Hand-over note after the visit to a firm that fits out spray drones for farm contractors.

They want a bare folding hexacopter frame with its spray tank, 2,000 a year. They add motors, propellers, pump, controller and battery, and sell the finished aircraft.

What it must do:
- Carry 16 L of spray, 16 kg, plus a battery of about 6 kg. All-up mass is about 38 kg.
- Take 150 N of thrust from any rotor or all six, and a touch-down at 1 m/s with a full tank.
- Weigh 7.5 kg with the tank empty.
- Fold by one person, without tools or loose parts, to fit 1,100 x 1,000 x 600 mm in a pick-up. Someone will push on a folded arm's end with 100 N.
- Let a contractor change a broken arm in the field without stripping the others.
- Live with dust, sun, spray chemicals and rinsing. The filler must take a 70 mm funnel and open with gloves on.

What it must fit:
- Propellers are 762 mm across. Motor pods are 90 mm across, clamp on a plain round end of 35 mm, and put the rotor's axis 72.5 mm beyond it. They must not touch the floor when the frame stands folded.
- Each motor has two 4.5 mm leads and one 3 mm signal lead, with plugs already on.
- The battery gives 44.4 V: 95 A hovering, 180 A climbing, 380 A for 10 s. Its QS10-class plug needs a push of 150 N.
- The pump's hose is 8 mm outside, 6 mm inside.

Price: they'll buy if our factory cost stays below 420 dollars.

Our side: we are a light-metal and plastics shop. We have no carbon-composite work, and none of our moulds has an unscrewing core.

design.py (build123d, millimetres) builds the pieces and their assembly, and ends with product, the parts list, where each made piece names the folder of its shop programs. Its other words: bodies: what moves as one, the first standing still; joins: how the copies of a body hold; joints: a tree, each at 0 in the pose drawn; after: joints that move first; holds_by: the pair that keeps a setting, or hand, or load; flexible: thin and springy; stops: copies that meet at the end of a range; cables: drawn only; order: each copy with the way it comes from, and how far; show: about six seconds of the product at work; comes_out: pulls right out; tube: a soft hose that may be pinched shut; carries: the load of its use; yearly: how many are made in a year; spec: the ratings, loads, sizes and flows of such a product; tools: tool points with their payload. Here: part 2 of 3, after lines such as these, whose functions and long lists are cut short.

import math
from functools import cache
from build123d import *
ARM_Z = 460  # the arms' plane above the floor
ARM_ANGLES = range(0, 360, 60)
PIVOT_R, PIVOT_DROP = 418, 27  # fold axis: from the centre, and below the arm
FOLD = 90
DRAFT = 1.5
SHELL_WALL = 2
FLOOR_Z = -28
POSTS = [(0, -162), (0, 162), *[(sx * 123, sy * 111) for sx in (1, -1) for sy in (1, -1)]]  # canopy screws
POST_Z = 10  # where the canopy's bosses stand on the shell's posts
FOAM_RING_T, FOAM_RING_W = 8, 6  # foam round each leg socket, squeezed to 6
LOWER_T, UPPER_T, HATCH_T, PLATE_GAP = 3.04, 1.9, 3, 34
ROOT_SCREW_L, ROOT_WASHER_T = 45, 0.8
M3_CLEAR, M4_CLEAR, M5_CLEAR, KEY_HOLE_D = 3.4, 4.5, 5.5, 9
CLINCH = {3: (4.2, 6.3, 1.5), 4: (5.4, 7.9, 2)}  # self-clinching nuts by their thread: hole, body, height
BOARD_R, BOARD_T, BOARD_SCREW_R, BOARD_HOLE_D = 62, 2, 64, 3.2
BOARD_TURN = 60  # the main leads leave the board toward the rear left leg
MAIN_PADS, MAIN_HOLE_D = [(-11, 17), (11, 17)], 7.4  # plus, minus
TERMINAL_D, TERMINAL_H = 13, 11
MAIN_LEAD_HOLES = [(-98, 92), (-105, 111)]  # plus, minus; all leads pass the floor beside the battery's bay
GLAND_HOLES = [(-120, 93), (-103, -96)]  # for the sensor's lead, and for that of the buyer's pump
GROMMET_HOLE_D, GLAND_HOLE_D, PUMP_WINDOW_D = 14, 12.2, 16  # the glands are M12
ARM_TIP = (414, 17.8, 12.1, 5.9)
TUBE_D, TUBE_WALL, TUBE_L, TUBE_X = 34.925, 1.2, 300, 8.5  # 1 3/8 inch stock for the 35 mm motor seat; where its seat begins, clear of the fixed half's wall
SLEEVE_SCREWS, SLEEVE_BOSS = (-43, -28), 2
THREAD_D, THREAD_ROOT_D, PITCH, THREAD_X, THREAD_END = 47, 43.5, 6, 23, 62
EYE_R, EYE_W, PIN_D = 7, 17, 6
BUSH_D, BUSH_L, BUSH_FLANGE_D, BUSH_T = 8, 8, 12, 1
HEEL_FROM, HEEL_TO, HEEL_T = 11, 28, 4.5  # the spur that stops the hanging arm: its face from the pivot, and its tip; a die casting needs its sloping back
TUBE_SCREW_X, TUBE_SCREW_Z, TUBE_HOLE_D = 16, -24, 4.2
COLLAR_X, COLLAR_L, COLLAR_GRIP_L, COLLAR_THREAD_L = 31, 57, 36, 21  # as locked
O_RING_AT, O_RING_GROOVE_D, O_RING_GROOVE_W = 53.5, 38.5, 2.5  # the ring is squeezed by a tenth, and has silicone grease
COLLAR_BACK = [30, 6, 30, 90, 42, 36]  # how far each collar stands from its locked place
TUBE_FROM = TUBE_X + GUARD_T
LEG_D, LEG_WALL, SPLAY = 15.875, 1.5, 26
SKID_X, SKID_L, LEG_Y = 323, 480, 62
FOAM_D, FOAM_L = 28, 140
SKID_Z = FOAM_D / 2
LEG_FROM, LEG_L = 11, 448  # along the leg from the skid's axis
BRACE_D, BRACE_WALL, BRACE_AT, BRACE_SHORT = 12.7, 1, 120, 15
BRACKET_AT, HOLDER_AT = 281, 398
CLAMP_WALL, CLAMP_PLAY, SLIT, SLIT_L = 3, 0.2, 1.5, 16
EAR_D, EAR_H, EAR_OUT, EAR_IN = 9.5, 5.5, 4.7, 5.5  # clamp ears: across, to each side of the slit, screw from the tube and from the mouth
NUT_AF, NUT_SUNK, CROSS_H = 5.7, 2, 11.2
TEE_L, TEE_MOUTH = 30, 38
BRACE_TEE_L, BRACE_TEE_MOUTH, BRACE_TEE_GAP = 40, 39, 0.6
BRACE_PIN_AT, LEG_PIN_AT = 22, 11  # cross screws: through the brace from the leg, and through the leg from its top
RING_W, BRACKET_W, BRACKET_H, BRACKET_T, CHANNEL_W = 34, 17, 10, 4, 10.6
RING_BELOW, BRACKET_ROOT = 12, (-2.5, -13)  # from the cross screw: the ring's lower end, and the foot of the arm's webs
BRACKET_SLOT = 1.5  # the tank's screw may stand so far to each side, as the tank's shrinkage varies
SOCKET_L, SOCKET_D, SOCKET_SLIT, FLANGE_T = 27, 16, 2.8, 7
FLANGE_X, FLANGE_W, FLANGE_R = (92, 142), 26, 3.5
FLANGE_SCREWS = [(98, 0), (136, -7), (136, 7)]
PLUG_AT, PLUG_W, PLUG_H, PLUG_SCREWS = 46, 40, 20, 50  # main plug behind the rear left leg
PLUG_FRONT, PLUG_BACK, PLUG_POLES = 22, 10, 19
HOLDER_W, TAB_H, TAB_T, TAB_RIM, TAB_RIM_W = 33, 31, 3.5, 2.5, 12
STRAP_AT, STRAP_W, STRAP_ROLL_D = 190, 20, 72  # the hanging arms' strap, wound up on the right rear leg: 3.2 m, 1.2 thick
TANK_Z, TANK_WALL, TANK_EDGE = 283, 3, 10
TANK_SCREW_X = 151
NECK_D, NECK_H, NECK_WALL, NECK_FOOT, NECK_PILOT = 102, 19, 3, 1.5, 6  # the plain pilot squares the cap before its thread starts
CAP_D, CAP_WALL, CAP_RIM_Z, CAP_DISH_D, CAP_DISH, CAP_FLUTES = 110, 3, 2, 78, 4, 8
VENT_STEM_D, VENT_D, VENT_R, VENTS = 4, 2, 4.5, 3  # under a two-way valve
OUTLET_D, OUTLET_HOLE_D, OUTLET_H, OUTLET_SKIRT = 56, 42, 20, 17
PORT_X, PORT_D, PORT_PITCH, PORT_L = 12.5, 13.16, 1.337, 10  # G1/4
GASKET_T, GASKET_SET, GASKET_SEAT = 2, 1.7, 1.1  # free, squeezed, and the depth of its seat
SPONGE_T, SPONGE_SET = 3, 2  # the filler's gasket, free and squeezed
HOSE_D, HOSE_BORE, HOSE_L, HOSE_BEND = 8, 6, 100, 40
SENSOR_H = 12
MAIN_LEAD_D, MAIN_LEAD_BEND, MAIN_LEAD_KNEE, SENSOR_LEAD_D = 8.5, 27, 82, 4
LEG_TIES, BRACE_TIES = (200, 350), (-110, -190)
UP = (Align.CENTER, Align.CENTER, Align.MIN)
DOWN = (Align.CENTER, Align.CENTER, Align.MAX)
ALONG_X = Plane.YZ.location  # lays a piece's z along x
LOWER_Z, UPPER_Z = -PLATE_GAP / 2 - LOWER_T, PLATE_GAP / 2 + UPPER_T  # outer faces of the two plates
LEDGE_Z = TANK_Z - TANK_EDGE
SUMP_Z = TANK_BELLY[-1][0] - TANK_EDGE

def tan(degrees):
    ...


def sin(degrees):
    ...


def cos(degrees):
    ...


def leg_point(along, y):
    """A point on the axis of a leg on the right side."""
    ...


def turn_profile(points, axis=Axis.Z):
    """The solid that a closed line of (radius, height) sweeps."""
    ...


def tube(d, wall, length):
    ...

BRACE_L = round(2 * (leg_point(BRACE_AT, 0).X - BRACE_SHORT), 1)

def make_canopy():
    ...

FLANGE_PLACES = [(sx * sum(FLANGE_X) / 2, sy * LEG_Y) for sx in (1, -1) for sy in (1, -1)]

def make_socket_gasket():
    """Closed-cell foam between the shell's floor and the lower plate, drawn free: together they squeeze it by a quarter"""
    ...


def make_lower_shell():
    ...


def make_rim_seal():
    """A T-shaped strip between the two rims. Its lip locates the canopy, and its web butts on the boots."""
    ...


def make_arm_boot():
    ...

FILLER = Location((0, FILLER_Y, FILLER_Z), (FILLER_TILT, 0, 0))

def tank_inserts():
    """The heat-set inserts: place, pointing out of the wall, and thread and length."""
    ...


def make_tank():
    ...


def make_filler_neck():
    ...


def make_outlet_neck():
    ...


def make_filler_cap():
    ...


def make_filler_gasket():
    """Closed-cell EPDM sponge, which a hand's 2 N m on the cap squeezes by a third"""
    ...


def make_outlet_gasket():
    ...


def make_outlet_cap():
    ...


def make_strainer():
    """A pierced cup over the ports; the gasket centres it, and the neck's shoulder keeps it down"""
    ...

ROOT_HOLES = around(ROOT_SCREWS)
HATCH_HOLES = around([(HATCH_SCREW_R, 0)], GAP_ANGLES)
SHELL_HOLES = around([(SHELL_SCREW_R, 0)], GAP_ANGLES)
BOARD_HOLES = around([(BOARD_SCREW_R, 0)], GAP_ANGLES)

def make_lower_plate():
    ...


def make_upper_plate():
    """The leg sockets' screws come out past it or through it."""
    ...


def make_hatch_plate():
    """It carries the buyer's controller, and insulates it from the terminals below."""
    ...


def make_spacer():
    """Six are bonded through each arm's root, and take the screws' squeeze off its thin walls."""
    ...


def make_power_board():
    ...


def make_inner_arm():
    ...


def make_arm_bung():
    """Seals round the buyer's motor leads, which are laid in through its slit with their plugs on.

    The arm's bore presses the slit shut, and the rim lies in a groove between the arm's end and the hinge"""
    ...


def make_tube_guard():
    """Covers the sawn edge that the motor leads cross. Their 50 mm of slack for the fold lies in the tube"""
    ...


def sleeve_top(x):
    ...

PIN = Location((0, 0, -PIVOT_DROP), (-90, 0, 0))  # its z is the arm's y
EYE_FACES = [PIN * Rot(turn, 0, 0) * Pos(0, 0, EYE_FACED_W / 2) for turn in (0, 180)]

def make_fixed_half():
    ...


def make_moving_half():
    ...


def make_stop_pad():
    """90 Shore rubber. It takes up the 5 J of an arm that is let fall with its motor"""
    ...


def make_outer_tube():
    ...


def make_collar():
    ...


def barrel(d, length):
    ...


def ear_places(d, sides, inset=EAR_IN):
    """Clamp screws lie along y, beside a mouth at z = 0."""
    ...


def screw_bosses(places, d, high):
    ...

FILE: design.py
def nut_pockets(places, high):
    with BuildPart() as pockets:
        for place in places:
            with BuildSketch(Plane(place).offset(NUT_SUNK - high)):
                RegularPolygon(NUT_AF / 2, 6, major_radius=False, rotation=30)
            extrude(amount=-NUT_SUNK - 1, taper=-DRAFT)
    return pockets.part


def screw_holes(places, high):
    """A hole for each M3 screw, with a pocket that holds its nut."""
    with BuildPart() as holes:
        with Locations(*places):
            Cylinder(M3_CLEAR / 2, 2 * high + 2)
        add(nut_pockets(places, high))
    return holes.part


def seat_core(d, depth, sides=(), slit=SLIT_L):
    """A tube's seat from its mouth at z = 0, with a lead-in, and a slit to each side given."""
    r = (d + CLAMP_PLAY) / 2
    with BuildPart() as core:
        add(turn_profile([(0, 0), (r + 0.5, 0), (r, 0.8), (r, depth), (0, depth)]))
        for side in sides:
            with BuildSketch(Plane.YZ):
                Polygon((-SLIT / 2, 0), (SLIT / 2, 0), (SLIT / 2 - 0.15, slit), (0.15 - SLIT / 2, slit), align=None)
            extrude(amount=side * (d / 2 + EAR_OUT + EAR_D / 2 + 1))
    return core.part


BOTH = (1, -1)
CROSS = Rot(-90, 0, 0)  # a screw right through the tube
TEE_CLAMP = Location((0, 0, TEE_MOUTH), (180, 0, 90))
TEE_SEAT = Location((0, -TEE_L / 2, 0), (-90, 0, 0))
TEE_CROSS = Rot(0, 90, 0)
BRACE_CLAMP = Rot(0, SPLAY - 90, 0) * Location((0, 0, BRACE_TEE_MOUTH), (0, 180, 0))
BRACE_PIN = BRACE_CLAMP * Pos(0, 0, BRACE_TEE_MOUTH - BRACE_PIN_AT) * CROSS
BRACE_SEAT = Pos(0, 0, -BRACE_TEE_L / 2)
RING_SEAT = Pos(0, 0, -RING_BELOW)
LEVEL = Rot(0, SPLAY, 0)  # from a leg's axes to level ones


@cache
def make_skid_tee():
    ears = [TEE_CLAMP * p for p in ear_places(LEG_D, BOTH)]
    with BuildPart() as tee:
        add(TEE_SEAT * barrel(LEG_D + 0.2, TEE_L))
        add(TEE_CLAMP * barrel(LEG_D, TEE_MOUTH))
        add(screw_bosses(ears, EAR_D, EAR_H))
        add(screw_bosses([TEE_CROSS], EAR_D, CROSS_H))
        add(TEE_SEAT * seat_core(LEG_D, TEE_L), mode=Mode.SUBTRACT)
        add(TEE_CLAMP * seat_core(LEG_D, TEE_MOUTH - LEG_FROM, BOTH), mode=Mode.SUBTRACT)
        add(screw_holes(ears, EAR_H), mode=Mode.SUBTRACT)
        add(screw_holes([TEE_CROSS], CROSS_H), mode=Mode.SUBTRACT)
    return tee.part


@cache
def brace_tee_half(side):
    """The halves stand apart, so the screws squeeze them onto leg and brace, and pin each; the nuts lie in the -y half.

    It is two half shells, as no mould draws both slanted seats"""
    ears = [BRACE_CLAMP * p for p in ear_places(BRACE_D, BOTH)]
    with BuildPart() as half:
        add(BRACE_SEAT * barrel(LEG_D, BRACE_TEE_L))
        add(BRACE_CLAMP * barrel(BRACE_D, BRACE_TEE_MOUTH))
        for mouth in (BRACE_SEAT, Rot(0, 180, 0) * BRACE_SEAT, BRACE_CLAMP):
            split(bisect_by=Plane(mouth * Rot(side * DRAFT, 0, 0)))
        with BuildSketch(Plane.XZ):
            Polygon((-9.5, 0), (-9.5, -18), (-14, -7), (-24, 2.5), (-20, 8), align=None)  # web under the brace
        extrude(amount=2.5, both=True)
        add(screw_bosses(ears, EAR_D, EAR_H))
        add(screw_bosses([CROSS, BRACE_PIN], EAR_D, CROSS_H))
        Cylinder(LEG_D / 2, BRACE_TEE_L, mode=Mode.SUBTRACT)
        with Locations(BRACE_CLAMP):
            Cylinder(BRACE_D / 2, BRACE_TEE_MOUTH, align=UP, mode=Mode.SUBTRACT)
        add(screw_holes(ears, EAR_H), mode=Mode.SUBTRACT)
        add(screw_holes([CROSS, BRACE_PIN], CROSS_H), mode=Mode.SUBTRACT)
        split(bisect_by=Plane((0, side * BRACE_TEE_GAP / 2, 0), z_dir=(0, side, 0)))
    return half.part


def make_brace_tee_cover():
    return brace_tee_half(1)


def make_brace_tee_base():
    return brace_tee_half(-1)


RING_EARS = ear_places(LEG_D, (1,), RING_W - RING_BELOW - EAR_IN)


def ring_core():
    """The bracket's bored seat, and its slit, which is cast as wide as the leg sockets'."""
    r, high = SOCKET_D / 2, RING_W + 4
    with BuildPart() as core:
        add(turn_profile([(0, 0), (r + 0.5, 0), (r, 0.8), (r, high), (0, high)]))
        with BuildSketch(Plane.YZ):
            Trapezoid(SOCKET_SLIT, high, 89, align=(Align.CENTER, Align.MIN))
        extrude(amount=r + EAR_OUT + EAR_D / 2 + 1)
    return RING_SEAT * core.part


BRACKET_TOP = LEDGE_Z - leg_point(BRACKET_AT, 0).Z
BRACKET_SCREW = LEVEL * Pos(TANK_SCREW_X - leg_point(BRACKET_AT, 0).X, 0, BRACKET_TOP - BRACKET_T)
BRACKET_TIP = TANK_SCREW_X - leg_point(BRACKET_AT, 0).X - BRACKET_SLOT - 7.5


def bracket_channel():
    """The hollow under the bracket's arm; it opens along the leg."""
    root, deep = -(LEG_D / 2 + CLAMP_WALL) / cos(SPLAY) - (BRACKET_TOP - BRACKET_T) * tan(SPLAY), 70
    with BuildPart() as channel:
        for drop in (0, deep):
            with BuildSketch(Plane.XY.offset(BRACKET_TOP - BRACKET_T - drop)):
                with Locations((root + drop * tan(SPLAY), 0)):
                    Rectangle(root - BRACKET_TIP + 8, CHANNEL_W + 2 * drop * tan(1), align=(Align.MAX, Align.CENTER))
        loft()
    return LEVEL * channel.part


def bracket_slot():
    """The slot for the tank's screw; like the channel, it opens along the leg."""
    lean = BRACKET_T * tan(SPLAY)
    with BuildPart() as slot:
        for x, z, wide in ((lean / 2, 0, M5_CLEAR + 0.2), (-lean / 2, BRACKET_T, M5_CLEAR)):
            with BuildSketch(Pos(x, 0, z)):
                SlotCenterToCenter(2 * BRACKET_SLOT + lean, wide)
        loft()
    return BRACKET_SCREW * slot.part


@cache
def make_tank_bracket():
    """A cross screw sets it on the leg and carries the tank; the clamp shuts the ring's upper end, where the tank's weight pries it."""
    tip, top = BRACKET_TIP, BRACKET_TOP
    with BuildPart() as arm:
        with BuildSketch(Plane.XZ):
            Polygon((tip + 2.5, top), (tip, top - 2.5 * tan(SPLAY)), (tip, top - BRACKET_H), (tip + 14, top - BRACKET_H), BRACKET_ROOT, (-12, top), align=None)
        extrude(amount=BRACKET_W / 2, both=True, taper=0.6)
        add(LEVEL.inverse() * bracket_channel(), mode=Mode.SUBTRACT)
    with BuildPart() as bracket:
        add(RING_SEAT * barrel(LEG_D, RING_W))
        add(screw_bosses(RING_EARS, EAR_D, EAR_H))
        add(screw_bosses([CROSS], EAR_D, CROSS_H))
        add(LEVEL * arm.part)
        add([ring_core(), bracket_slot()], mode=Mode.SUBTRACT)
        add(screw_holes(RING_EARS, EAR_H), mode=Mode.SUBTRACT)
        add(screw_holes([CROSS], CROSS_H), mode=Mode.SUBTRACT)
    return bracket.part


HOLDER_SEAT = Pos(0, 0, -HOLDER_W / 2)


@cache
def make_plug_holder():
    """A sleeve that is pinned to its leg, and a tab with a rim against the push of the plug"""
    length = PLUG_AT + PLUG_SCREWS / 2 + 8
    with BuildPart() as holder:
        with BuildSketch(Plane.XZ):
            with Locations((-length / 2, 0)):
                RectangleRounded(length, TAB_H, 5)
        extrude(amount=TAB_RIM_W / 2, both=True, taper=1)
        for side in BOTH:
            with BuildSketch(Plane.XZ.offset(side * TAB_T / 2)):
                with Locations((-length / 2, 0)):
                    RectangleRounded(length - 2 * TAB_RIM, TAB_H - 2 * TAB_RIM, 5 - TAB_RIM)
            extrude(amount=side * TAB_RIM_W, taper=-1, mode=Mode.SUBTRACT)
        with BuildSketch(Plane.XZ):
            with Locations((-PLUG_AT, 0)):
                RectangleRounded(PLUG_W + 0.6, PLUG_H + 0.6, 2)
                with GridLocations(PLUG_SCREWS, 0, 2, 1):
                    Circle(M3_CLEAR / 2)
        extrude(amount=TAB_T, both=True, mode=Mode.SUBTRACT)
        add(HOLDER_SEAT * barrel(LEG_D, HOLDER_W))
        add(screw_bosses([CROSS], EAR_D, CROSS_H))
        add(HOLDER_SEAT * seat_core(LEG_D, HOLDER_W), mode=Mode.SUBTRACT)
        add(screw_holes([CROSS], CROSS_H), mode=Mode.SUBTRACT)
    return holder.part


SOCKET_ORIGIN_X = SKID_X - (ARM_Z + LOWER_Z - SKID_Z) * tan(SPLAY)  # where a leg's axis meets the lower plate
SOCKET_DEPTH = (ARM_Z + LOWER_Z - SKID_Z) / cos(SPLAY) - LEG_FROM - LEG_L + SOCKET_L
SOCKET_CLAMP = Rot(0, -SPLAY, 0) * Pos(0, 0, -SOCKET_DEPTH)
SOCKET_SCREWS = [(x - SOCKET_ORIGIN_X, y) for x, y in FLANGE_SCREWS]
SOCKET_EARS = [SOCKET_CLAMP * p for p in ear_places(LEG_D, BOTH)]
SOCKET_PIN = SOCKET_CLAMP * Pos(0, 0, SOCKET_L - LEG_PIN_AT) * CROSS  # in flight the tank hangs on it


@cache
def socket_core():
    """The cored lead of the leg's seat, and the slits."""
    r = SOCKET_D / 2
    with BuildPart() as core:
        add(turn_profile([(0, 0), (r + 0.5, 0), (r - 0.2, 1), (r - 1.1, SOCKET_L), (r - 1.6, SOCKET_L + 1), (r - 2.5, SOCKET_L + 22), (0, SOCKET_L + 22)]))
        with BuildSketch(Plane.YZ):
            Trapezoid(SOCKET_SLIT, SLIT_L, 88, align=(Align.CENTER, Align.MIN))
        extrude(amount=r + EAR_OUT + EAR_D / 2 + 1, both=True)
    return SOCKET_CLAMP * core.part


@cache
def socket_casting():
    start, end = (x - SOCKET_ORIGIN_X for x in FLANGE_X)
    with BuildPart() as socket:
        with BuildSketch(Plane.XZ):
            Polygon((start, 2), (start, -FLANGE_T), (end, -FLANGE_T), (end, 2), align=None)
        extrude(amount=FLANGE_W / 2, both=True, taper=DRAFT)
        fillet(socket.edges().filter_by(lambda e: abs(e.center().Y) > FLANGE_W / 2 - 0.1 and e.length < 12), FLANGE_R)
        add(SOCKET_CLAMP * barrel(LEG_D, SOCKET_DEPTH + 6))
        split(bisect_by=Plane.XY, keep=Keep.BOTTOM)
        for side in BOTH:  # a land for the gate
            split(bisect_by=Plane((start, 0, 2 - FLANGE_T), z_dir=(cos(SPLAY), -side * tan(DRAFT), sin(SPLAY))))
        add(screw_bosses(SOCKET_EARS, EAR_D, EAR_H))
        add(screw_bosses([SOCKET_PIN], EAR_D, CROSS_H))
        add([socket_core(), nut_pockets(SOCKET_EARS, EAR_H), nut_pockets([SOCKET_PIN], CROSS_H)], mode=Mode.SUBTRACT)
    return socket.part


def make_leg_socket():
    with BuildPart() as socket:
        add(socket_casting())
        add(screw_holes(SOCKET_EARS, EAR_H), mode=Mode.SUBTRACT)
        add(screw_holes([SOCKET_PIN], CROSS_H), mode=Mode.SUBTRACT)
        add(SOCKET_CLAMP * turn_profile([(0, 0), (SOCKET_D / 2, 0), (SOCKET_D / 2, SOCKET_L), (0, SOCKET_L + SOCKET_D / 2 / tan(59))]), mode=Mode.SUBTRACT)
        with Locations(*SOCKET_SCREWS):
            Cylinder(2, FLANGE_T + 0.5, align=DOWN, mode=Mode.SUBTRACT)  # M4
    return socket.part


def drilled_tube(d, wall, length, holes):
    with BuildPart() as rod:
        add(tube(d, wall, length))
        with Locations(*[Pos(0, 0, z) * CROSS for z in holes]):
            Cylinder(M3_CLEAR / 2, 2 * d, mode=Mode.SUBTRACT)
    return rod.part


LEG_HOLES = [BRACE_AT - LEG_FROM, BRACKET_AT - LEG_FROM, LEG_L - LEG_PIN_AT]
HOLDER_HOLE = HOLDER_AT - LEG_FROM
BRACE_HOLES = [BRACE_PIN_AT - BRACE_SHORT, BRACE_L + BRACE_SHORT - BRACE_PIN_AT]
SKID_HOLES = [SKID_L / 2 + side * LEG_Y for side in BOTH]


def make_leg():
    return drilled_tube(LEG_D, LEG_WALL, LEG_L, LEG_HOLES)


def make_plug_leg():
    with BuildPart() as leg:
        add(make_leg())
        with Locations(Pos(0, 0, HOLDER_HOLE) * TEE_CROSS):
            Cylinder(M3_CLEAR / 2, 2 * LEG_D, mode=Mode.SUBTRACT)  # for the plug holder
    return leg.part


def make_skid():
    return drilled_tube(LEG_D, LEG_WALL, SKID_L, SKID_HOLES)


def make_cross_brace():
    return drilled_tube(BRACE_D, BRACE_WALL, BRACE_L, BRACE_HOLES)


FOAM_WALL = (FOAM_D - 15) / 2  # its 15 mm bore grips the skid


def make_skid_sleeve():
    return tube(FOAM_D, FOAM_WALL, FOAM_L)


# Bought parts

def hex_socket(af, top, depth):
    with BuildPart() as socket:
        with BuildSketch(Plane.XY.offset(top)):
            RegularPolygon(af / 2, 6, major_radius=False)
        extrude(amount=-depth)
    return socket.part


def shank(d, length):
    return [(0, -length), (0.38 * d, -length), (d / 2, 0.12 * d - length), (d / 2, 0)]


def make_cap_screw(d, length):
    """ISO 4762"""
    head, key = {3: (5.5, 2.5), 4: (7, 3), 5: (8.5, 4)}[d]
    with BuildPart() as screw:
        add(turn_profile(shank(d, length) + [(head / 2, 0), (head / 2, 0.9 * d), (0.45 * head, d), (0, d)]))
        add(hex_socket(key, d, 0.55 * d), mode=Mode.SUBTRACT)
    return screw.part


def make_button_screw(d, length):
    """ISO 7380"""
    r, high, key = 0.95 * d, 0.55 * d, {3: 2, 4: 2.5, 6: 4}[d]
    with BuildPart() as screw:
        with BuildSketch(Plane.XZ):
            with BuildLine():
                Polyline((0.42 * r, high), (0, high), *shank(d, length), (r, 0), (r, 0.15 * high))
                RadiusArc((0.42 * r, high), (r, 0.15 * high), 1.2 * r)
            make_face()
        revolve()
        add(hex_socket(key, high, 0.6 * high), mode=Mode.SUBTRACT)
    return screw.part


def make_lock_nut(d):
    """ISO 10511"""
    af, high, all_high = {3: (5.5, 2.4, 4), 5: (8, 4.7, 6.2)}[d]
    with BuildPart() as nut:
        add(hex_socket(af, high, high))
        add(turn_profile([(0, 0), (af / 2, 0), (0.6 * af, 0.07 * af), (0.6 * af, high - 0.07 * af), (af / 2, high), (0, high)]), mode=Mode.INTERSECT)
        with Locations((0, 0, high)):
            Cone(0.47 * af, 0.4 * af, all_high - high, align=UP)
        Cylinder(d / 2, 3 * all_high, mode=Mode.SUBTRACT)
    return nut.part


def make_washer(bore, outside, thick):
    return tube(outside, (outside - bore) / 2, thick)


def make_root_screw():
    """An ISO 4762 M4 screw with a captive washer, which stands on z = 0"""
    with BuildPart() as screw:
        Cylinder(4, ROOT_WASHER_T, align=UP)
        with Locations((0, 0, ROOT_WASHER_T)):
            add(make_cap_screw(4, ROOT_SCREW_L))
    return screw.part


def make_clinch_nut(d):
    hole, body, high = CLINCH[d]
    return turn_profile([(d / 2, -0.9), (hole / 2, -0.9), (hole / 2, 0), (body / 2, 0), (body / 2, high), (d / 2, high)])


def make_pivot_nut():
    """DIN 6926 M5"""
    with BuildPart() as nut:
        add(turn_profile([(2.5, 0), (5.9, 0), (5.9, 1), (3.8, 1.9), (2.5, 1.9)]))
        with Locations((0, 0, 0.9)):
            add(make_lock_nut(5))
    return nut.part


def make_pivot_bush():
    """Its flange stands on z = 0; the bore is drawn as it is once pressed in."""
    bore, r, end = PIN_D / 2 + 0.03, BUSH_D / 2, BUSH_T - BUSH_L
    return turn_profile([(bore, end), (r - 0.3, end), (r, end + 0.5), (r, 0), (BUSH_FLANGE_D / 2, 0), (BUSH_FLANGE_D / 2, BUSH_T), (bore + 0.3, BUSH_T), (bore, BUSH_T - 0.3)])


def make_insert(d, length):
    return turn_profile([(d / 2, 0), (d / 2 + 0.5, 0), (d / 2 + 0.5, -length), (d / 2, -length)])


def make_pivot_screw():
    """ISO 7379 shoulder screw 6 x 30, M5"""
    with BuildPart() as screw:
        add(turn_profile([(0, -9.5), (2, -9.5), (2.5, -9), (2.5, -2.4), (1.93, -2.4), (1.93, 0), (2.8, 0), (3, 0.2), (3, 28), (2.82, 28), (2.82, 30), (5, 30), (5, 34.1), (4.6, 34.5), (0, 34.5)]))
        add(hex_socket(3, 34.5, 2.4), mode=Mode.SUBTRACT)
    return screw.part


def make_o_ring():
    with BuildPart() as ring:
        Torus(18, 1)
    return ring.part


def make_skid_plug():
    """Its ribs are drawn as fitted; as sold they grip any wall from 1 to 2."""
    rib, stem = LEG_D / 2 - LEG_WALL, LEG_D / 2 - LEG_WALL - 1.2
    with BuildPart() as plug:
        Cylinder(8, 3, align=UP)
        fillet(plug.edges().group_by(Axis.Z)[-1], 1.2)
        Cylinder(stem, 11, align=DOWN)
        with Locations(*[(0, 0, -2.4 * k) for k in range(1, 5)]):
            Cylinder(rib, 0.9, align=UP)
        Cylinder(stem - 1.2, 11, align=DOWN, mode=Mode.SUBTRACT)
    return plug.part


def make_vent_valve():
    """Its umbrella lies under z = 0 and lets air in; its hollow stem snaps through the cap, and ends in a duckbill that lets air out."""
    stem, rim, top = VENT_STEM_D / 2, VENT_R + 2.5, CAP_WALL + 3
    with BuildPart() as valve:
        add(turn_profile([(1, -1.4), (3, -1.3), (rim, -0.4), (rim, 0), (stem, 0), (stem, CAP_WALL), (stem + 0.5, CAP_WALL), (stem - 0.4, top), (0, top), (0, top - 0.6), (1, CAP_WALL)]))
        Box(2, 0.2, top, align=UP, mode=Mode.SUBTRACT)
    return valve.part


def make_outlet_hose():
    straight = ELBOW_INSERT + 2 * HOSE_D
    with BuildPart() as hose:
        with BuildLine(Plane.XZ):
            Line((0, 0), (0, straight))
            JernArc((0, straight), (0, 1), HOSE_BEND, math.degrees((HOSE_L - straight) / HOSE_BEND))
        with BuildSketch():
            Circle(HOSE_D / 2)
            Circle(HOSE_BORE / 2, mode=Mode.SUBTRACT)
        sweep()
    return hose.part


def make_liquid_sensor():
    """G1/4, with the prism that the liquid wets below z = 0, and an M8 socket at its other end."""
    with BuildPart() as sensor:
        add(turn_profile([(0, -17), (4, -13), (4, -7), (PORT_D / 2 - 0.8, -7), (PORT_D / 2, -6.2), (PORT_D / 2, 0), (6.9, 0), (6.9, SENSOR_H), (4, SENSOR_H), (4, SENSOR_H - 7), (0, SENSOR_H - 7)]))
        add(hex_socket(16, 5, 5))
    return sensor.part


def make_main_plug():
    """Its flange lies on z = 0, the battery's plug comes from +z, and the leads leave toward -z."""
    with BuildPart() as plug:
        with BuildSketch():
            RectangleRounded(PLUG_SCREWS + 8, PLUG_H + 5, 3)
            with GridLocations(PLUG_SCREWS, 0, 2, 1):
                Circle(M3_CLEAR / 2, mode=Mode.SUBTRACT)
        extrude(amount=2.5)
        with BuildSketch(Plane.XY.offset(-PLUG_BACK)):
            RectangleRounded(PLUG_W, PLUG_H, 2)
        extrude(amount=PLUG_BACK + PLUG_FRONT)
        with BuildSketch(Plane.XY.offset(PLUG_FRONT)):
            RectangleRounded(PLUG_W - 3, PLUG_H - 3, 1)
            with GridLocations(PLUG_POLES, 0, 2, 1):
                Circle(5, mode=Mode.SUBTRACT)
        extrude(amount=-18, mode=Mode.SUBTRACT)
    return plug.part


def make_main_terminal():
    """A tinned brass post with a blind M6 thread; its spigot is soldered through the board."""
    spigot, floor = MAIN_HOLE_D / 2 - 0.1, TERMINAL_H - 9.6
    return turn_profile([(0, -BOARD_T - 1), (spigot, -BOARD_T - 1), (spigot, 0), (TERMINAL_D / 2, 0), (TERMINAL_D / 2, TERMINAL_H), (3, TERMINAL_H), (3, floor), (0, floor)])


def make_lead_grommet():
    """The shell's floor lies in its groove, above z = 0. Its 8 mm bore stretches over the lead."""
    with BuildPart() as grommet:
        with Locations((0, 0, -1), (0, 0, SHELL_WALL + 1)):
            Cylinder(GROMMET_HOLE_D / 2 + 2, 2)
        fillet(grommet.edges(), 0.8)
        Cylinder(GROMMET_HOLE_D / 2, SHELL_WALL, align=UP)
        Cylinder(4, 10, mode=Mode.SUBTRACT)
    return grommet.part


def make_gland_stopper():
    """Shuts the pump's gland until its lead is fitted; the head stands on the dome nut, at z = 0."""
    r = GLAND_CMAX / 2
    return turn_profile([(0, -15), (r - 0.6, -15), (r, -14), (r, 0), (r + 2, 0), (r + 2, 2), (0, 2)])


def make_cable_tie(d):
    """Round a tube of diameter d and the sensor's lead, which lies on its +x side."""
    lead = (d + SENSOR_LEAD_D) / 2 + 0.3
    with BuildPart() as tie:
        for grow, mode in ((1.2, Mode.ADD), (0, Mode.SUBTRACT)):
            r, small = d / 2 + grow, SENSOR_LEAD_D / 2 + 0.3 + grow
            lean = math.degrees(math.acos((r - small) / lead))
            with BuildSketch():
                with BuildLine():
                    big = CenterArc((0, 0), r, lean, 360 - 2 * lean)
                    end = CenterArc((lead, 0), small, -lean, 2 * lean)
                    Line(big @ 1, end @ 0)
                    Line(end @ 1, big @ 0)
                make_face()
            extrude(amount=1.8, both=True, mode=mode)
        with Locations((0, -d / 2 - 0.3, 0)):
            Box(6.4, 4.6, 6.2, align=(Align.CENTER, Align.MAX, Align.CENTER))
    return tie.part


def make_arm_strap():
    """Holds the hanging arms in transport. It is drawn as in flight: wound round its leg, with the buckle shut over the roll"""
    with BuildPart() as strap:
        add(tube(STRAP_ROLL_D, (STRAP_ROLL_D - LEG_D) / 2, STRAP_W))
        with Locations((STRAP_ROLL_D / 2, 0, STRAP_W / 2)):
            Box(10, 40, STRAP_W + 6)  # the buckle
    return strap.part


# Units from the catalogue

STANDOFF_M = 3  # thread, major diameter
STANDOFF_L = 8  # length
STANDOFF_AF = 5.5  # width across flats
STANDOFF_DEPTH = 4  # thread depth from each end; half of L where it runs right through


def make_standoff():
    up = (Align.CENTER, Align.CENTER, Align.MIN)
    with BuildPart() as standoff:
        Cylinder(0.59 * STANDOFF_AF, STANDOFF_L, align=up)
        chamfer(standoff.edges().filter_by(GeomType.CIRCLE), 0.08 * STANDOFF_AF)  # turned ends, which cut the hexagon's corners
        with BuildSketch():
            RegularPolygon(STANDOFF_AF / 2, 6, major_radius=False, rotation=30)
        extrude(amount=STANDOFF_L, mode=Mode.INTERSECT)
        with Locations((0, 0, 0), (0, 0, STANDOFF_L - STANDOFF_DEPTH)):
            Cylinder(STANDOFF_M / 2, STANDOFF_DEPTH, align=up, mode=Mode.SUBTRACT)  # threads, at their major diameter
    return standoff.part


GLAND_D = 12  # entry thread, major diameter
GLAND_TL = 8  # length of the entry thread, from the hexagon
GLAND_RING = 1  # sealing ring under the hexagon, squeezed
GLAND_S = 15  # spanner size of body and dome nut
GLAND_H = 21  # height above the panel, tightened
GLAND_HEX = 5.0  # top of the body's hexagon above the panel
GLAND_NECK = 12.4  # neck inside the dome nut
GLAND_SEAL = 9.8  # outside of the seal
GLAND_CMAX = 7  # thickest cable
GLAND_GRIP = 6.4  # bore of the seal, as the dome nut closes it
GLAND_NS = 18  # spanner size of the locknut
GLAND_NT = 5  # thickness of the locknut
GLAND_PANEL = 2  # panel between sealing ring and locknut, as drawn


def gland_helper(s, z, h):
    with BuildPart() as hexagon:
        with Locations((0, 0, z)):
            Cylinder(0.578 * s, h, align=(Align.CENTER, Align.CENTER, Align.MIN))
        chamfer(hexagon.faces().sort_by(Axis.Z)[-1].edges(), 0.05 * s)
        with BuildSketch(Plane.XY.offset(z)):
            RegularPolygon(s / 2, 6, major_radius=False)
        extrude(amount=h, mode=Mode.INTERSECT)
    return hexagon.part


def make_gland_body():
    r, top, end = GLAND_D / 2, 0.66 * GLAND_H, GLAND_RING - GLAND_TL
    with BuildPart() as body:
        add(gland_helper(GLAND_S, GLAND_RING, GLAND_HEX - GLAND_RING))
        with BuildSketch(Plane.XZ):  # entry thread below, neck for the dome nut above
            Polygon((0, end), (r - 0.7, end), (r, end + 0.7), (r, GLAND_RING + 0.5), (GLAND_NECK / 2, GLAND_RING + 0.5), (GLAND_NECK / 2, top), (0, top), align=None)
        revolve(axis=Axis.Z)
        with BuildSketch(Plane.XZ):  # cable bore, and the pocket of the seal
            Polygon((0, -GLAND_TL - 1), (GLAND_CMAX / 2 + 0.4, -GLAND_TL - 1), (GLAND_CMAX / 2 + 0.4, GLAND_HEX), (GLAND_SEAL / 2, GLAND_HEX), (GLAND_SEAL / 2, top + 1), (0, top + 1), align=None)
        revolve(axis=Axis.Z, mode=Mode.SUBTRACT)
    return body.part


def make_gland_seal():
    with BuildPart() as seal:
        with BuildSketch(Plane.XZ):
            Polygon((GLAND_GRIP / 2, GLAND_HEX), (GLAND_SEAL / 2 - 0.05, GLAND_HEX), (GLAND_SEAL / 2 - 0.05, 0.7 * GLAND_H), (GLAND_CMAX / 2 + 0.6, 0.93 * GLAND_H), (GLAND_GRIP / 2, 0.93 * GLAND_H), align=None)
        revolve(axis=Axis.Z)
        with BuildSketch():  # the sealing ring under the hexagon
            Circle(GLAND_S / 2)
            Circle(GLAND_D / 2 + 0.1, mode=Mode.SUBTRACT)
        extrude(amount=GLAND_RING)
    return seal.part


def make_gland_dome_nut():
    low, mouth = GLAND_HEX + 1, GLAND_CMAX / 2 + 0.7
    with BuildPart() as nut:
        add(gland_helper(GLAND_S, low, 0.64 * GLAND_H - low))
        with BuildSketch(Plane.XZ):  # the rounded dome
            with BuildLine():
                Polyline((0, low), (0.48 * GLAND_S, low), (0.48 * GLAND_S, 0.7 * GLAND_H))
                RadiusArc((0.48 * GLAND_S, 0.7 * GLAND_H), (mouth + 0.5, GLAND_H), -0.42 * GLAND_S)
                Polyline((mouth + 0.5, GLAND_H), (0, GLAND_H), (0, low))
            make_face()
        revolve(axis=Axis.Z)
        with BuildSketch(Plane.XZ):  # thread, then the cone that squeezes the seal
            Polygon((0, low - 1), (GLAND_NECK / 2 + 0.05, low - 1), (GLAND_NECK / 2 + 0.05, 0.67 * GLAND_H), (GLAND_SEAL / 2, 0.7 * GLAND_H + 0.1), (mouth, 0.93 * GLAND_H), (mouth, GLAND_H + 1), (0, GLAND_H + 1), align=None)
        revolve(axis=Axis.Z, mode=Mode.SUBTRACT)
    return nut.part


def make_gland_locknut():
    with BuildPart() as nut:
        add(gland_helper(GLAND_NS, GLAND_PANEL, GLAND_NT), rotation=(180, 0, 0))
        Cylinder(GLAND_D / 2 + 0.05, 4 * GLAND_H, mode=Mode.SUBTRACT)
    return nut.part


LUG_HOLE = 6.4  # hole in the palm
LUG_B = 12  # palm width
LUG_T = 2.0  # palm thickness
LUG_L = 30  # length overall
LUG_TUBE = 7.5  # tube diameter
LUG_INNER = 5.5  # tube bore
LUG_BARREL = 11  # tube length for the crimp


def make_main_lug():
    end = LUG_L - LUG_B / 2
    with BuildPart() as lug:
        with BuildSketch():
            Circle(LUG_B / 2)
            with Locations((LUG_B / 4, 0)):
                Rectangle(LUG_B / 2 + 0.2, LUG_B)
            Circle(LUG_HOLE / 2, mode=Mode.SUBTRACT)
        extrude(amount=LUG_T)
        with BuildSketch(Plane.YZ.offset(LUG_B / 2)):  # the flat palm opens into the tube
            with Locations((0, LUG_T / 2)):
                RectangleRounded(LUG_B, LUG_T, 0.2 * LUG_T)
        with BuildSketch(Plane.YZ.offset(end - LUG_BARREL)):
            with Locations((0, LUG_TUBE / 2)):
                RectangleRounded(LUG_TUBE, LUG_TUBE, LUG_TUBE / 2 - 0.02)  # as good as round
        loft()
        with BuildSketch(Plane.YZ.offset(end - LUG_BARREL)):
            with Locations((0, LUG_TUBE / 2)):
                Circle(LUG_TUBE / 2)
        extrude(amount=LUG_BARREL)
        with BuildSketch(Plane.YZ.offset(end)):
            with Locations((0, LUG_TUBE / 2)):
                Circle(LUG_INNER / 2)
        extrude(amount=-LUG_BARREL, mode=Mode.SUBTRACT)
        with Locations((end - LUG_BARREL + 1.3, 0, LUG_TUBE)):
            Cylinder(0.8, LUG_TUBE, mode=Mode.SUBTRACT)  # to see that the wire is home
    return lug.part


ELBOW_TUBE = 8  # tube outside diameter
ELBOW_D = 13.16  # thread diameter, major
ELBOW_PITCH = 1.337  # thread pitch
ELBOW_LT = 7  # thread length
ELBOW_HEX = 16  # width across flats
ELBOW_HEX_H = 5.5  # height of the hexagon
ELBOW_BODY = 15  # body diameter
ELBOW_AXIS_H = 15.5  # height of the tube's axis over the seat
ELBOW_REACH = 23.5  # from the thread's axis to the collar's end
ELBOW_COLLAR = 2.5  # height of the release collar over the body
ELBOW_INSERT = 18.5  # depth that the tube goes in, from the collar's end
ELBOW_ORIFICE = 5.6  # narrowest bore


def make_elbow_stud():
    with BuildPart() as stud:
        with BuildSketch():
            RegularPolygon(ELBOW_HEX / 2, 6, major_radius=False)
        extrude(amount=ELBOW_HEX_H)
        Cylinder(ELBOW_D / 2, ELBOW_LT, align=(Align.CENTER, Align.CENTER, Align.MAX))
        chamfer(stud.faces().sort_by(Axis.Z)[0].edges(), ELBOW_PITCH * 0.6)
        Cylinder(ELBOW_ORIFICE / 2 + 1, ELBOW_HEX_H + 4, align=(Align.CENTER, Align.CENTER, Align.MIN))  # the body swivels on this
        Cylinder(ELBOW_ORIFICE / 2, 80, mode=Mode.SUBTRACT)
    return stud.part


def make_elbow_body():
    up, out = (Align.CENTER, Align.CENTER, Align.MIN), (0, 90, 0)
    with BuildPart() as body:
        with Locations((0, 0, ELBOW_HEX_H + 0.1)):
            Cylinder(ELBOW_BODY / 2, ELBOW_AXIS_H - ELBOW_HEX_H - 0.1, align=up)
        with Locations(Location((0, 0, ELBOW_AXIS_H), out)):
            Cylinder(ELBOW_BODY / 2, ELBOW_REACH - ELBOW_COLLAR, align=up)
            Sphere(ELBOW_BODY / 2)
        chamfer(body.faces().sort_by(Axis.X)[-1].edges(), 0.6)
        with Locations((0, 0, ELBOW_HEX_H)):
            Cylinder(ELBOW_ORIFICE / 2 + 1.05, 4.1, align=up, mode=Mode.SUBTRACT)
            Cylinder(ELBOW_ORIFICE / 2, ELBOW_AXIS_H - ELBOW_HEX_H, align=up, mode=Mode.SUBTRACT)
        with Locations(Location((0, 0, ELBOW_AXIS_H), out)):
            Cylinder(ELBOW_ORIFICE / 2, ELBOW_REACH, align=up, mode=Mode.SUBTRACT)
        with Locations(Location((ELBOW_REACH - ELBOW_INSERT, 0, ELBOW_AXIS_H), out)):
            Cylinder(ELBOW_TUBE / 2 + 0.1, ELBOW_INSERT, align=up, mode=Mode.SUBTRACT)  # the tube stops here
        with Locations(Location((ELBOW_REACH - ELBOW_COLLAR - 6, 0, ELBOW_AXIS_H), out)):
            Cylinder(ELBOW_TUBE / 2 + 1, 6, align=up, mode=Mode.SUBTRACT)  # room for the collar's sleeve
    return body.part


def make_elbow_collar():
    up, out, x = (Align.CENTER, Align.CENTER, Align.MIN), (0, 90, 0), ELBOW_REACH - ELBOW_COLLAR
    with BuildPart() as collar:
        with Locations(Location((x - 4.5, 0, ELBOW_AXIS_H), out)):
            Cylinder(ELBOW_TUBE / 2 + 0.95, 4.5 + ELBOW_COLLAR, align=up)
        with Locations(Location((x + 1.1, 0, ELBOW_AXIS_H), out)):
            Cylinder(ELBOW_TUBE / 2 + 2, ELBOW_COLLAR - 1.1, align=up)
        chamfer(collar.faces().sort_by(Axis.X)[-1].edges(), 0.3)
        with Locations(Location((x, 0, ELBOW_AXIS_H), out)):
            Cylinder(ELBOW_TUBE / 2 + 0.1, 20, mode=Mode.SUBTRACT)
    return collar.part


M8_SPOTS = [(1.472, 0.85), (-1.472, 0.85), (-0.0, -1.7)]  # pins' places, x and y
M8_PIND = 1  # pin diameter
M8_THREAD = 8  # ring's outside thread, pitch 1 mm; a plug with pins screws into its socket
M8_REACH = 6.5  # thread length
M8_RINGD = 10  # grip diameter of the ring
M8_RINGL = 11  # ring length
M8_CUPD = 6.5  # diameter of the cup round the pins
M8_CORE = 5.6  # bore of the cup
M8_BODY = 12.5  # body diameter
M8_TURN = 19  # from the front end to the bend
M8_ANGLE = 90  # bend
M8_ARM = 24  # from the bend to the cable's end
M8_CABLE = 5  # thickest cable


def make_m8_body():
    arm = Location((0, 0, M8_TURN), (0, M8_ANGLE, 0))
    with BuildPart() as body:
        with Locations((0, 0, 0.4)):
            Cylinder(M8_CUPD / 2, M8_RINGL + 1, align=(Align.CENTER, Align.CENTER, Align.MIN))
        with Locations((0, 0, M8_RINGL + 0.1)):
            Cylinder(M8_BODY / 2, M8_TURN - M8_RINGL - 0.1, align=(Align.CENTER, Align.CENTER, Align.MIN))
        with Locations((0, 0, M8_TURN)):
            Sphere(M8_BODY / 2)  # the elbow, hidden in a straight plug
        with BuildSketch(Plane(arm)):
            Circle(M8_BODY / 2)
        extrude(amount=M8_ARM - 10)
        with BuildSketch(Plane(arm * Location((0, 0, M8_ARM - 10)))):
            Circle(M8_BODY / 2 - 0.8)
            with PolarLocations(M8_BODY / 2 - 0.8, 12):  # the gland nut's grip
                Circle(0.7, mode=Mode.SUBTRACT)
        extrude(amount=10)
        with BuildSketch(Plane(arm * Location((0, 0, M8_ARM)))):
            Circle(M8_CABLE / 2)
        extrude(amount=-12, mode=Mode.SUBTRACT)
        with BuildSketch():
            Circle(M8_CORE / 2)
        extrude(amount=M8_REACH + 0.5, mode=Mode.SUBTRACT)
        with Locations((0, M8_CORE / 2, 0.4)):  # the key
            Box(0.7, 0.5, M8_REACH + 0.5, align=(Align.CENTER, Align.CENTER, Align.MIN))
        with Locations(*M8_SPOTS):
            Cylinder(M8_PIND / 2 + 0.03, 2 * M8_RINGL, mode=Mode.SUBTRACT)
    return body.part

def make_m8_ring():
    with BuildPart() as ring:
        Cylinder(M8_THREAD / 2, M8_RINGL, align=(Align.CENTER, Align.CENTER, Align.MIN))
        chamfer(ring.faces().sort_by(Axis.Z)[0].edges(), 0.4)
        with BuildSketch(Plane.XY.offset(M8_REACH)):
            Circle(M8_RINGD / 2)
            with PolarLocations(M8_RINGD / 2, 24):
                Rectangle(0.7, 0.7, mode=Mode.SUBTRACT)
        extrude(amount=M8_RINGL - M8_REACH)
        Cylinder(M8_CUPD / 2 + 0.1, 3 * M8_RINGL, mode=Mode.SUBTRACT)
    return ring.part


# Places

FLIP = Rot(180, 0, 0)
BODY = Pos(0, 0, ARM_Z)
ARMS = [BODY * Rot(0, 0, a) for a in ARM_ANGLES]
HINGES = [arm * Pos(PIVOT_R, 0, 0) for arm in ARMS]
HANGING = [hinge * Pos(0, 0, -PIVOT_DROP) * Rot(0, FOLD, 0) * Pos(0, 0, PIVOT_DROP) for hinge in HINGES]
COLLARS = [arm * Pos(COLLAR_X + back, 0, 0) * ALONG_X for arm, back in zip(HANGING, COLLAR_BACK)]
PINS = [hinge * PIN for hinge in HINGES]
GLANDS = [BODY * Pos(x, y, FLOOR_Z) * FLIP for x, y in GLAND_HOLES]
BOARD = BODY * Location((0, 0, STANDOFF_L - PLATE_GAP / 2), (0, 0, BOARD_TURN))
LUGS = [BOARD * Location((x, y, BOARD_T + TERMINAL_H), (0, 0, 90)) for x, y in MAIN_PADS]

SIDES = [Rot(0, 0, 0), Rot(0, 0, 180)]  # right, left
LEGS = [side * Location(leg_point(0, y), (0, -SPLAY, 0)) for side in SIDES for y in (-LEG_Y, LEG_Y)]  # right front, right rear, left rear, left front
LEG_NAMES = ["Leg-1", "Leg-2", "Plug leg-1", "Leg-3"]
SOCKETS = [side * Pos(SOCKET_ORIGIN_X, y, ARM_Z + LOWER_Z) for side in SIDES for y in (-LEG_Y, LEG_Y)]
SKIDS = [side * Location(leg_point(0, -SKID_L / 2), (0, -SPLAY, 0)) * CROSS * Rot(0, 0, 90) for side in SIDES]
SKID_ENDS = [skid * end for skid in SKIDS for end in (FLIP, Pos(0, 0, SKID_L))]
BRACE_TEES = [leg * Pos(0, 0, BRACE_AT) for leg in LEGS]
BRACE_Z = leg_point(BRACE_AT, 0).Z
BRACKETS = [leg * Pos(0, 0, BRACKET_AT) for leg in LEGS]
HOLDER = LEGS[2] * Location((0, 0, HOLDER_AT), (0, 0, 90))
PLUG = HOLDER * Location((-PLUG_AT, -TAB_T / 2, 0), (90, 0, 0))
PLUG_BOLTS = [PLUG * Pos(side * PLUG_SCREWS / 2, 0, 0) for side in BOTH]
CLAMPS = {  # every clamp screw, by the fitting that it closes
    **{f"Leg socket-{k}": [p * ear for ear in SOCKET_EARS] for k, p in enumerate(SOCKETS, 1)},
    **{f"Tank bracket-{k}": [p * RING_EARS[0]] for k, p in enumerate(BRACKETS, 1)},
    **{f"Brace tee base-{k}": [p * BRACE_CLAMP * ear for ear in ear_places(BRACE_D, BOTH)] for k, p in enumerate(BRACE_TEES, 1)},
    **{f"Skid tee-{k}": [p * TEE_CLAMP * ear for ear in ear_places(LEG_D, BOTH)] for k, p in enumerate(LEGS, 1)},
}
PINNED = {  # every cross screw, by the fitting that it pins
    **{f"Leg socket-{k}": [p * SOCKET_PIN] for k, p in enumerate(SOCKETS, 1)},
    **{f"Brace tee base-{k}": [p * CROSS, p * BRACE_PIN] for k, p in enumerate(BRACE_TEES, 1)},
    **{f"Skid tee-{k}": [p * TEE_CROSS] for k, p in enumerate(LEGS, 1)},
    "Plug holder-1": [HOLDER * CROSS],
    **{f"Tank bracket-{k}": [p * CROSS] for k, p in enumerate(BRACKETS, 1)},
}
EARS = [ear for ears in CLAMPS.values() for ear in ears]
CROSSES = [cross for crosses in PINNED.values() for cross in crosses]
LEG_TIE_PLACES = [LEGS[2] * Location((0, 0, along), (0, 0, -90)) for along in LEG_TIES]
BRACE_TIE_PLACES = [Location((x, LEG_Y, BRACE_Z), (0, -90, 0)) for x in BRACE_TIES]

TANK = Pos(0, 0, TANK_Z)
NECK = TANK * FILLER
SUMP = TANK * Pos(0, 0, SUMP_Z)
OUTLET = SUMP * Pos(0, 0, -OUTLET_H - GASKET_SET)
ELBOW = OUTLET * Pos(PORT_X, 0, -PORT_L) * FLIP * Rot(0, 0, -90)
HOSE = ELBOW * Location((ELBOW_REACH - ELBOW_INSERT, 0, ELBOW_AXIS_H), (0, 90, 0))
SENSOR = OUTLET * Pos(-PORT_X, 0, -PORT_L) * FLIP
SENSOR_PLUG = SENSOR * Location((0, 0, SENSOR_H - M8_REACH), (0, 0, -145))


def in_pocket(place, high):
    return place * Pos(0, 0, NUT_SUNK - high) * FLIP * Rot(0, 0, 30)


if __name__ == "__main__":
    spacer, root_screw, m3_nut, m3_clinch_nut, m4_clinch_nut = make_spacer(), make_root_screw(), make_lock_nut(3), make_clinch_nut(3), make_clinch_nut(4)
    inner_arm, fixed_half, moving_half, outer_tube, collar = make_inner_arm(), make_fixed_half(), make_moving_half(), make_outer_tube(), make_collar()
    pivot_screw, pivot_nut, pivot_bush, stop_pad, tube_guard = make_pivot_screw(), make_pivot_nut(), make_pivot_bush(), make_stop_pad(), make_tube_guard()
    terminal, lug, lug_screw, grommet, m5_washer = make_main_terminal(), make_main_lug(), make_button_screw(6, 10), make_lead_grommet(), make_washer(5.3, 10, 1)
    short_screw, plug_screw, tube_screw, socket_screw = make_button_screw(3, 8), make_button_screw(3, 12), make_button_screw(4, 8), make_button_screw(4, 10)
    clamp_screw, cross_screw, tank_screw, board_screw = make_cap_screw(3, 14), make_button_screw(3, 25), make_cap_screw(5, 12), make_button_screw(3, 6)
    standoff, o_ring, skid_plug, bung, socket_gasket = make_standoff(), make_o_ring(), make_skid_plug(), make_arm_bung(), make_socket_gasket()
    gland_body, gland_seal, dome_nut, gland_nut = make_gland_body(), make_gland_seal(), make_gland_dome_nut(), make_gland_locknut()
    leg, skid, brace, sleeve, socket, bracket = make_leg(), make_skid(), make_cross_brace(), make_skid_sleeve(), make_leg_socket(), make_tank_bracket()
    canopy_insert, deck_insert, mount_insert = make_insert(3, 6), make_insert(4, 8), make_insert(5, 10)
    leg_tie, brace_tie = make_cable_tie(LEG_D), make_cable_tie(BRACE_D)
    assembly = Compound(children=[
        BODY * Pos(0, 0, LOWER_Z) * make_lower_plate(),  # Lower plate-1
        BODY * Pos(0, 0, PLATE_GAP / 2) * make_upper_plate(),  # Upper plate-1
        BODY * Pos(0, 0, UPPER_Z) * make_hatch_plate(),  # Hatch plate-1
        *[BODY * Pos(x, y, -PLATE_GAP / 2) * spacer for x, y in ROOT_HOLES],  # Spacer
        *[BODY * Pos(x, y, LOWER_Z) * FLIP * m4_clinch_nut for x, y in ROOT_HOLES],  # Root nut
        *[BODY * Pos(x, y, UPPER_Z) * root_screw for x, y in ROOT_HOLES],  # Root screw
        *[BODY * Pos(x, y, PLATE_GAP / 2) * FLIP * m3_clinch_nut for x, y in HATCH_HOLES],  # Hatch nut
        *[BODY * Pos(x, y, UPPER_Z + HATCH_T) * short_screw for x, y in HATCH_HOLES],  # Hatch screw
        BOARD * make_power_board(),  # Power board-1
        *[BOARD * Pos(x, y, BOARD_T) * terminal for x, y in MAIN_PADS],  # Main terminal
        *[place * lug for place in LUGS],  # Main lug
        *[place * Pos(0, 0, LUG_T) * lug_screw for place in LUGS],  # Lug screw
        *[BODY * Pos(x, y, -PLATE_GAP / 2) * standoff for x, y in BOARD_HOLES],  # Board standoff
        *[BODY * Pos(x, y, LOWER_Z) * FLIP * board_screw for x, y in BOARD_HOLES],  # Standoff screw
        *[BOARD * Pos(x, y, BOARD_T) * board_screw for x, y in BOARD_HOLES],  # Board screw
        BODY * make_lower_shell(),  # Lower shell-1
        *[BODY * Pos(x, y, -PLATE_GAP / 2) * m3_clinch_nut for x, y in SHELL_HOLES],  # Shell nut
        *[BODY * Pos(x, y, LOWER_Z - SHELL_WALL) * FLIP * short_screw for x, y in SHELL_HOLES],  # Shell screw
        *[BODY * Pos(x, y, FLOOR_Z) * grommet for x, y in MAIN_LEAD_HOLES],  # Lead grommet
        *[place * gland_body for place in GLANDS],  # Gland body
        *[place * gland_seal for place in GLANDS],  # Gland seal
        *[place * dome_nut for place in GLANDS],  # Gland dome nut
        *[place * gland_nut for place in GLANDS],  # Gland locknut
        GLANDS[1] * Pos(0, 0, GLAND_H) * make_gland_stopper(),  # Gland stopper-1
        *[BODY * Pos(x, y, (FLOOR_Z + SHELL_WALL + LOWER_Z - FOAM_RING_T) / 2) * socket_gasket for x, y in FLANGE_PLACES],  # Socket gasket
        *[arm * make_rim_seal() for arm in ARMS],  # Rim seal
        BODY * make_canopy(),  # Canopy-1
        *[BODY * Pos(x, y, POST_Z) * FLIP * canopy_insert for x, y in POSTS],  # Canopy insert
        *[BODY * Pos(x, y, POST_Z - SHELL_WALL) * FLIP * short_screw for x, y in POSTS],  # Canopy screw
        *[arm * inner_arm for arm in ARMS],  # Inner arm
        *[arm * make_arm_boot() for arm in ARMS],  # Arm boot
        *[arm * Pos(ARM_TIP[0], 0, 0) * bung for arm in ARMS],  # Arm bung
        *[hinge * fixed_half for hinge in HINGES],  # Fixed hinge half
        *[hinge * Pos(x, 0, sleeve_top(x)) * short_screw for hinge in HINGES for x in SLEEVE_SCREWS],  # Sleeve screw
        *[pin * Pos(0, 0, -15) * pivot_screw for pin in PINS],  # Pivot screw
        *[pin * Pos(0, 0, -15) * FLIP * pivot_nut for pin in PINS],  # Pivot nut
        *[hinge * Pos(-(HEEL_FROM + HEEL_TO) / 2, 0, -PIVOT_DROP) * stop_pad for hinge in HINGES],  # Stop pad
        *[arm * moving_half for arm in HANGING],  # Moving hinge half
        *[arm * face * pivot_bush for arm in HANGING for face in EYE_FACES],  # Pivot bush
        *[arm * Pos(TUBE_FROM, 0, 0) * ALONG_X * outer_tube for arm in HANGING],  # Outer tube
        *[arm * Pos(TUBE_X, 0, 0) * ALONG_X * tube_guard for arm in HANGING],  # Tube guard
        *[arm * Pos(TUBE_SCREW_X, 0, TUBE_SCREW_Z) * FLIP * tube_screw for arm in HANGING],  # Tube screw
        *[place * collar for place in COLLARS],  # Collar
        *[place * Pos(0, 0, O_RING_AT) * o_ring for place in COLLARS],  # Joint ring
        *[place * socket for place in SOCKETS],  # Leg socket
        *[place * Pos(x, y, LOWER_T) * socket_screw for place in SOCKETS for x, y in SOCKET_SCREWS],  # Socket screw
        *[place * Pos(0, 0, LEG_FROM) * leg for place in LEGS[:2] + LEGS[3:]],  # Leg
        LEGS[2] * Pos(0, 0, LEG_FROM) * make_plug_leg(),  # Plug leg-1
        *[place * bracket for place in BRACKETS],  # Tank bracket
        *[place * make_brace_tee_base() for place in BRACE_TEES],  # Brace tee base
        *[place * make_brace_tee_cover() for place in BRACE_TEES],  # Brace tee cover
        *[Location((-BRACE_L / 2, y, BRACE_Z), (0, 90, 0)) * brace for y in (-LEG_Y, LEG_Y)],  # Cross brace
        *[place * make_skid_tee() for place in LEGS],  # Skid tee
        *[place * skid for place in SKIDS],  # Skid
        *[end * Pos(0, 0, -FOAM_L) * sleeve for end in SKID_ENDS],  # Skid sleeve
        *[end * skid_plug for end in SKID_ENDS],  # Skid plug
        *[ear * Pos(0, 0, EAR_H) * clamp_screw for ear in EARS],  # Clamp screw
        *[in_pocket(ear, EAR_H) * m3_nut for ear in EARS],  # Clamp nut
        *[place * Pos(0, 0, CROSS_H) * cross_screw for place in CROSSES],  # Cross screw
        *[in_pocket(place, CROSS_H) * m3_nut for place in CROSSES],  # Cross nut
        HOLDER * make_plug_holder(),  # Plug holder-1
        PLUG * make_main_plug(),  # Main plug-1
        *[place * Pos(0, 0, 2.5) * plug_screw for place in PLUG_BOLTS],  # Plug screw
        *[place * Pos(0, 0, -TAB_T) * FLIP * m3_nut for place in PLUG_BOLTS],  # Plug nut
        *[place * leg_tie for place in LEG_TIE_PLACES],  # Leg tie
        *[place * brace_tie for place in BRACE_TIE_PLACES],  # Brace tie
        LEGS[1] * Pos(0, 0, STRAP_AT) * make_arm_strap(),  # Arm strap-1
        TANK * make_tank(),  # Tank-1
        *[TANK * place * deck_insert for place, d, _ in tank_inserts() if d == 4],  # Deck insert
        *[TANK * place * mount_insert for place, d, _ in tank_inserts() if d == 5],  # Mount insert
        *[place * BRACKET_SCREW * Pos(0, 0, -1) * m5_washer for place in BRACKETS],  # Tank washer
        *[place * BRACKET_SCREW * Pos(0, 0, -1) * FLIP * tank_screw for place in BRACKETS],  # Tank screw
        NECK * make_filler_neck(),  # Filler neck-1
        NECK * make_filler_cap(),  # Filler cap-1
        NECK * Pos(0, 0, NECK_H + SPONGE_SET - SPONGE_T) * make_filler_gasket(),  # Filler gasket-1
        NECK * Pos(0, 0, NECK_H + SPONGE_SET - CAP_DISH) * make_vent_valve(),  # Vent valve-1
        SUMP * FLIP * make_outlet_neck(),  # Outlet neck-1
        OUTLET * make_outlet_cap(),  # Outlet cap-1
        OUTLET * make_outlet_gasket(),  # Outlet gasket-1
        OUTLET * make_strainer(),  # Strainer-1
        ELBOW * make_elbow_stud(),  # Elbow stud-1
        ELBOW * make_elbow_body(),  # Elbow body-1
        ELBOW * make_elbow_collar(),  # Elbow collar-1
        HOSE * Rot(0, 0, 60) * make_outlet_hose(),  # Outlet hose-1
        SENSOR * make_liquid_sensor(),  # Liquid sensor-1
        SENSOR_PLUG * make_m8_body(),  # Sensor plug-1
        SENSOR_PLUG * make_m8_ring(),  # Sensor plug ring-1
    ])


def at(place, x=0.0, y=0.0, z=0.0):
    return [round(v, 3) for v in (place * Pos(x, y, z)).position]


def way(place, x=0.0, y=0.0, z=0.0):
    return [round(v, 6) for v in (place * Pos(x, y, z)).position - place.position]


def copies(piece, count, first=1):
    return [f"{piece}-{k}" for k in range(first, first + count)]


def put(names, direction=None, travel=30, **more):
    names = [names] if isinstance(names, str) else names
    return {"put": names, **({"from": direction, "travel": travel} if direction else {}), **more}


def group(name, steps, direction=None, travel=30, **more):
    return [{"group": name, "steps": steps}, put("@" + name, direction, travel, **more)]


def thread(male, d, pitch, start, end):
    return {"male": male, "d": d, "pitch": pitch, "from": list(start), "to": list(end)}


def made(name, material, finish, **more):
    return {name: {"folder": name.lower().replace(" ", "_"), "material": material, "finish": finish, **more}}


def stainless(size):
    return {"bought": size, "material": "stainless steel A2", "finish": "stainless steel"}


def black(size):
    return {"bought": size, "material": "stainless steel A2", "finish": "blackened steel"}


ABOVE, BELOW = [0, 0, 1], [0, 0, -1]
SIX, FOUR = range(1, 7), range(1, 5)
CAP_OFF = 4 * 360  # it leaves the thread after two turns, and then the pilot
GLAND = "cable gland M12 x 1.5, cable 3.5 to 7 mm, nylon, IP68"
PUSH_IN = "push-in elbow G1/4, 8 mm tube, swivelling, 10 bar"
M8_PLUG = "circular cable plug M8 A, 3 pins, angled, 60 V, 3 A"


def screw_steps(kind, table, fittings, travel):
    places = [(fitting, place) for fitting, row in table.items() for place in row]
    return [put(f"{kind} {piece}-{k}", way(place, z=side), far) for k, (fitting, place) in enumerate(places, 1) if fitting in fittings for piece, side, far in (("nut", -1, 10), ("screw", 1, travel))]


def clamp_steps(*fittings):
    return screw_steps("Clamp", CLAMPS, fittings, 45)


def cross_steps(*fittings):
    return screw_steps("Cross", PINNED, fittings, 30)


def inner_arm_steps(k):
    """With the canopy off and its six screws out, an arm slides out from between the plates."""
    out = way(ARMS[k - 1], x=1)
    return group(f"inner arm {k}", [
        put(f"Inner arm-{k}"), put(copies("Spacer", 6, 6 * k - 5), ABOVE, 40), put(f"Arm boot-{k}", out, 245), put(f"Arm bung-{k}", out, 10),
        put(f"Fixed hinge half-{k}", out, 70), put(copies("Sleeve screw", 2, 2 * k - 1), ABOVE, 12), put(f"Stop pad-{k}", BELOW),
    ], ABOVE, 60)


def outer_arm_steps(k):
    pin = PINS[k - 1]
    return group(f"outer arm {k}", [
        put(f"Moving hinge half-{k}"), put(f"Pivot bush-{2 * k - 1}", way(pin, z=1)), put(f"Pivot bush-{2 * k}", way(pin, z=-1)),
        put(f"Outer tube-{k}", BELOW, 70), put(f"Tube screw-{k}", way(ARMS[k - 1], x=-1), 35), put(f"Tube guard-{k}", ABOVE, 20),
        *group(f"collar {k}", [put(f"Collar-{k}"), put(f"Joint ring-{k}", BELOW, 10)], BELOW, TUBE_L - COLLAR_BACK[k - 1], lead=PITCH, at=at(COLLARS[k - 1])),
    ], BELOW, 30) + [put(f"Pivot screw-{k}", way(pin, z=1), 45), put(f"Pivot nut-{k}", way(pin, z=-1), 15)]


def down_leg(k):
    return way(LEGS[k - 1], z=-1)


def skid_steps(k):
    skid, tees = SKIDS[k - 1], (2 * k - 1, 2 * k)
    ends = list(zip(tees, (way(skid, z=-1), way(skid, z=1))))
    return group(f"skid {k}", [
        put(f"Skid-{k}"), *[put(f"Skid tee-{n}", end, SKID_L / 2) for n, end in ends], *cross_steps(*[f"Skid tee-{n}" for n in tees]),
        *[put(f"{piece}-{n}", end, FOAM_L + 5) for n, end in ends for piece in ("Skid sleeve", "Skid plug")],
    ], down_leg(tees[0]), 40) + clamp_steps(*[f"Skid tee-{n}" for n in tees])


# Screws that go into metal get medium thread locker, of a plastic-safe grade where they bear on ASA; all loose nuts have a nylon ring.
# The root screws take 3 N m: the six of an arm then hold 3.3 kN in each plate by friction, and full thrust asks 2.7.
# The main harness is made beforehand. Its lugs pass the holder's window and the floor's holes, and its grommets are pushed in after them.
ORDER = [
    put("Lower plate-1"), put(copies("Root nut", 36), BELOW, 10), put(copies("Shell nut", 6), ABOVE, 10), put(copies("Board standoff", 6), ABOVE), put(copies("Standoff screw", 6), BELOW),
    *[step for k in SIX for step in inner_arm_steps(k)],
    *group("upper plate", [put("Upper plate-1"), put(copies("Hatch nut", 6), BELOW, 10)], ABOVE), put(copies("Root screw", 36), ABOVE, 50),
    *group("lower shell", [
        put("Lower shell-1"), *[put([f"Gland {part}-{k}" for part in ("body", "seal", "dome nut")], BELOW, 10) for k in (1, 2)], put(copies("Gland locknut", 2), ABOVE, 10),
        put("Gland stopper-1", BELOW), put(copies("Socket gasket", 4), ABOVE),
    ], BELOW, 80),
    put(copies("Shell screw", 6), BELOW, 25), put(copies("Leg socket", 4), BELOW), put(copies("Socket screw", 12), ABOVE, 50),
    *group("power board", [put("Power board-1"), put(copies("Main terminal", 2), ABOVE, 10)], ABOVE, 50), put(copies("Board screw", 6), ABOVE),  # through the hatch
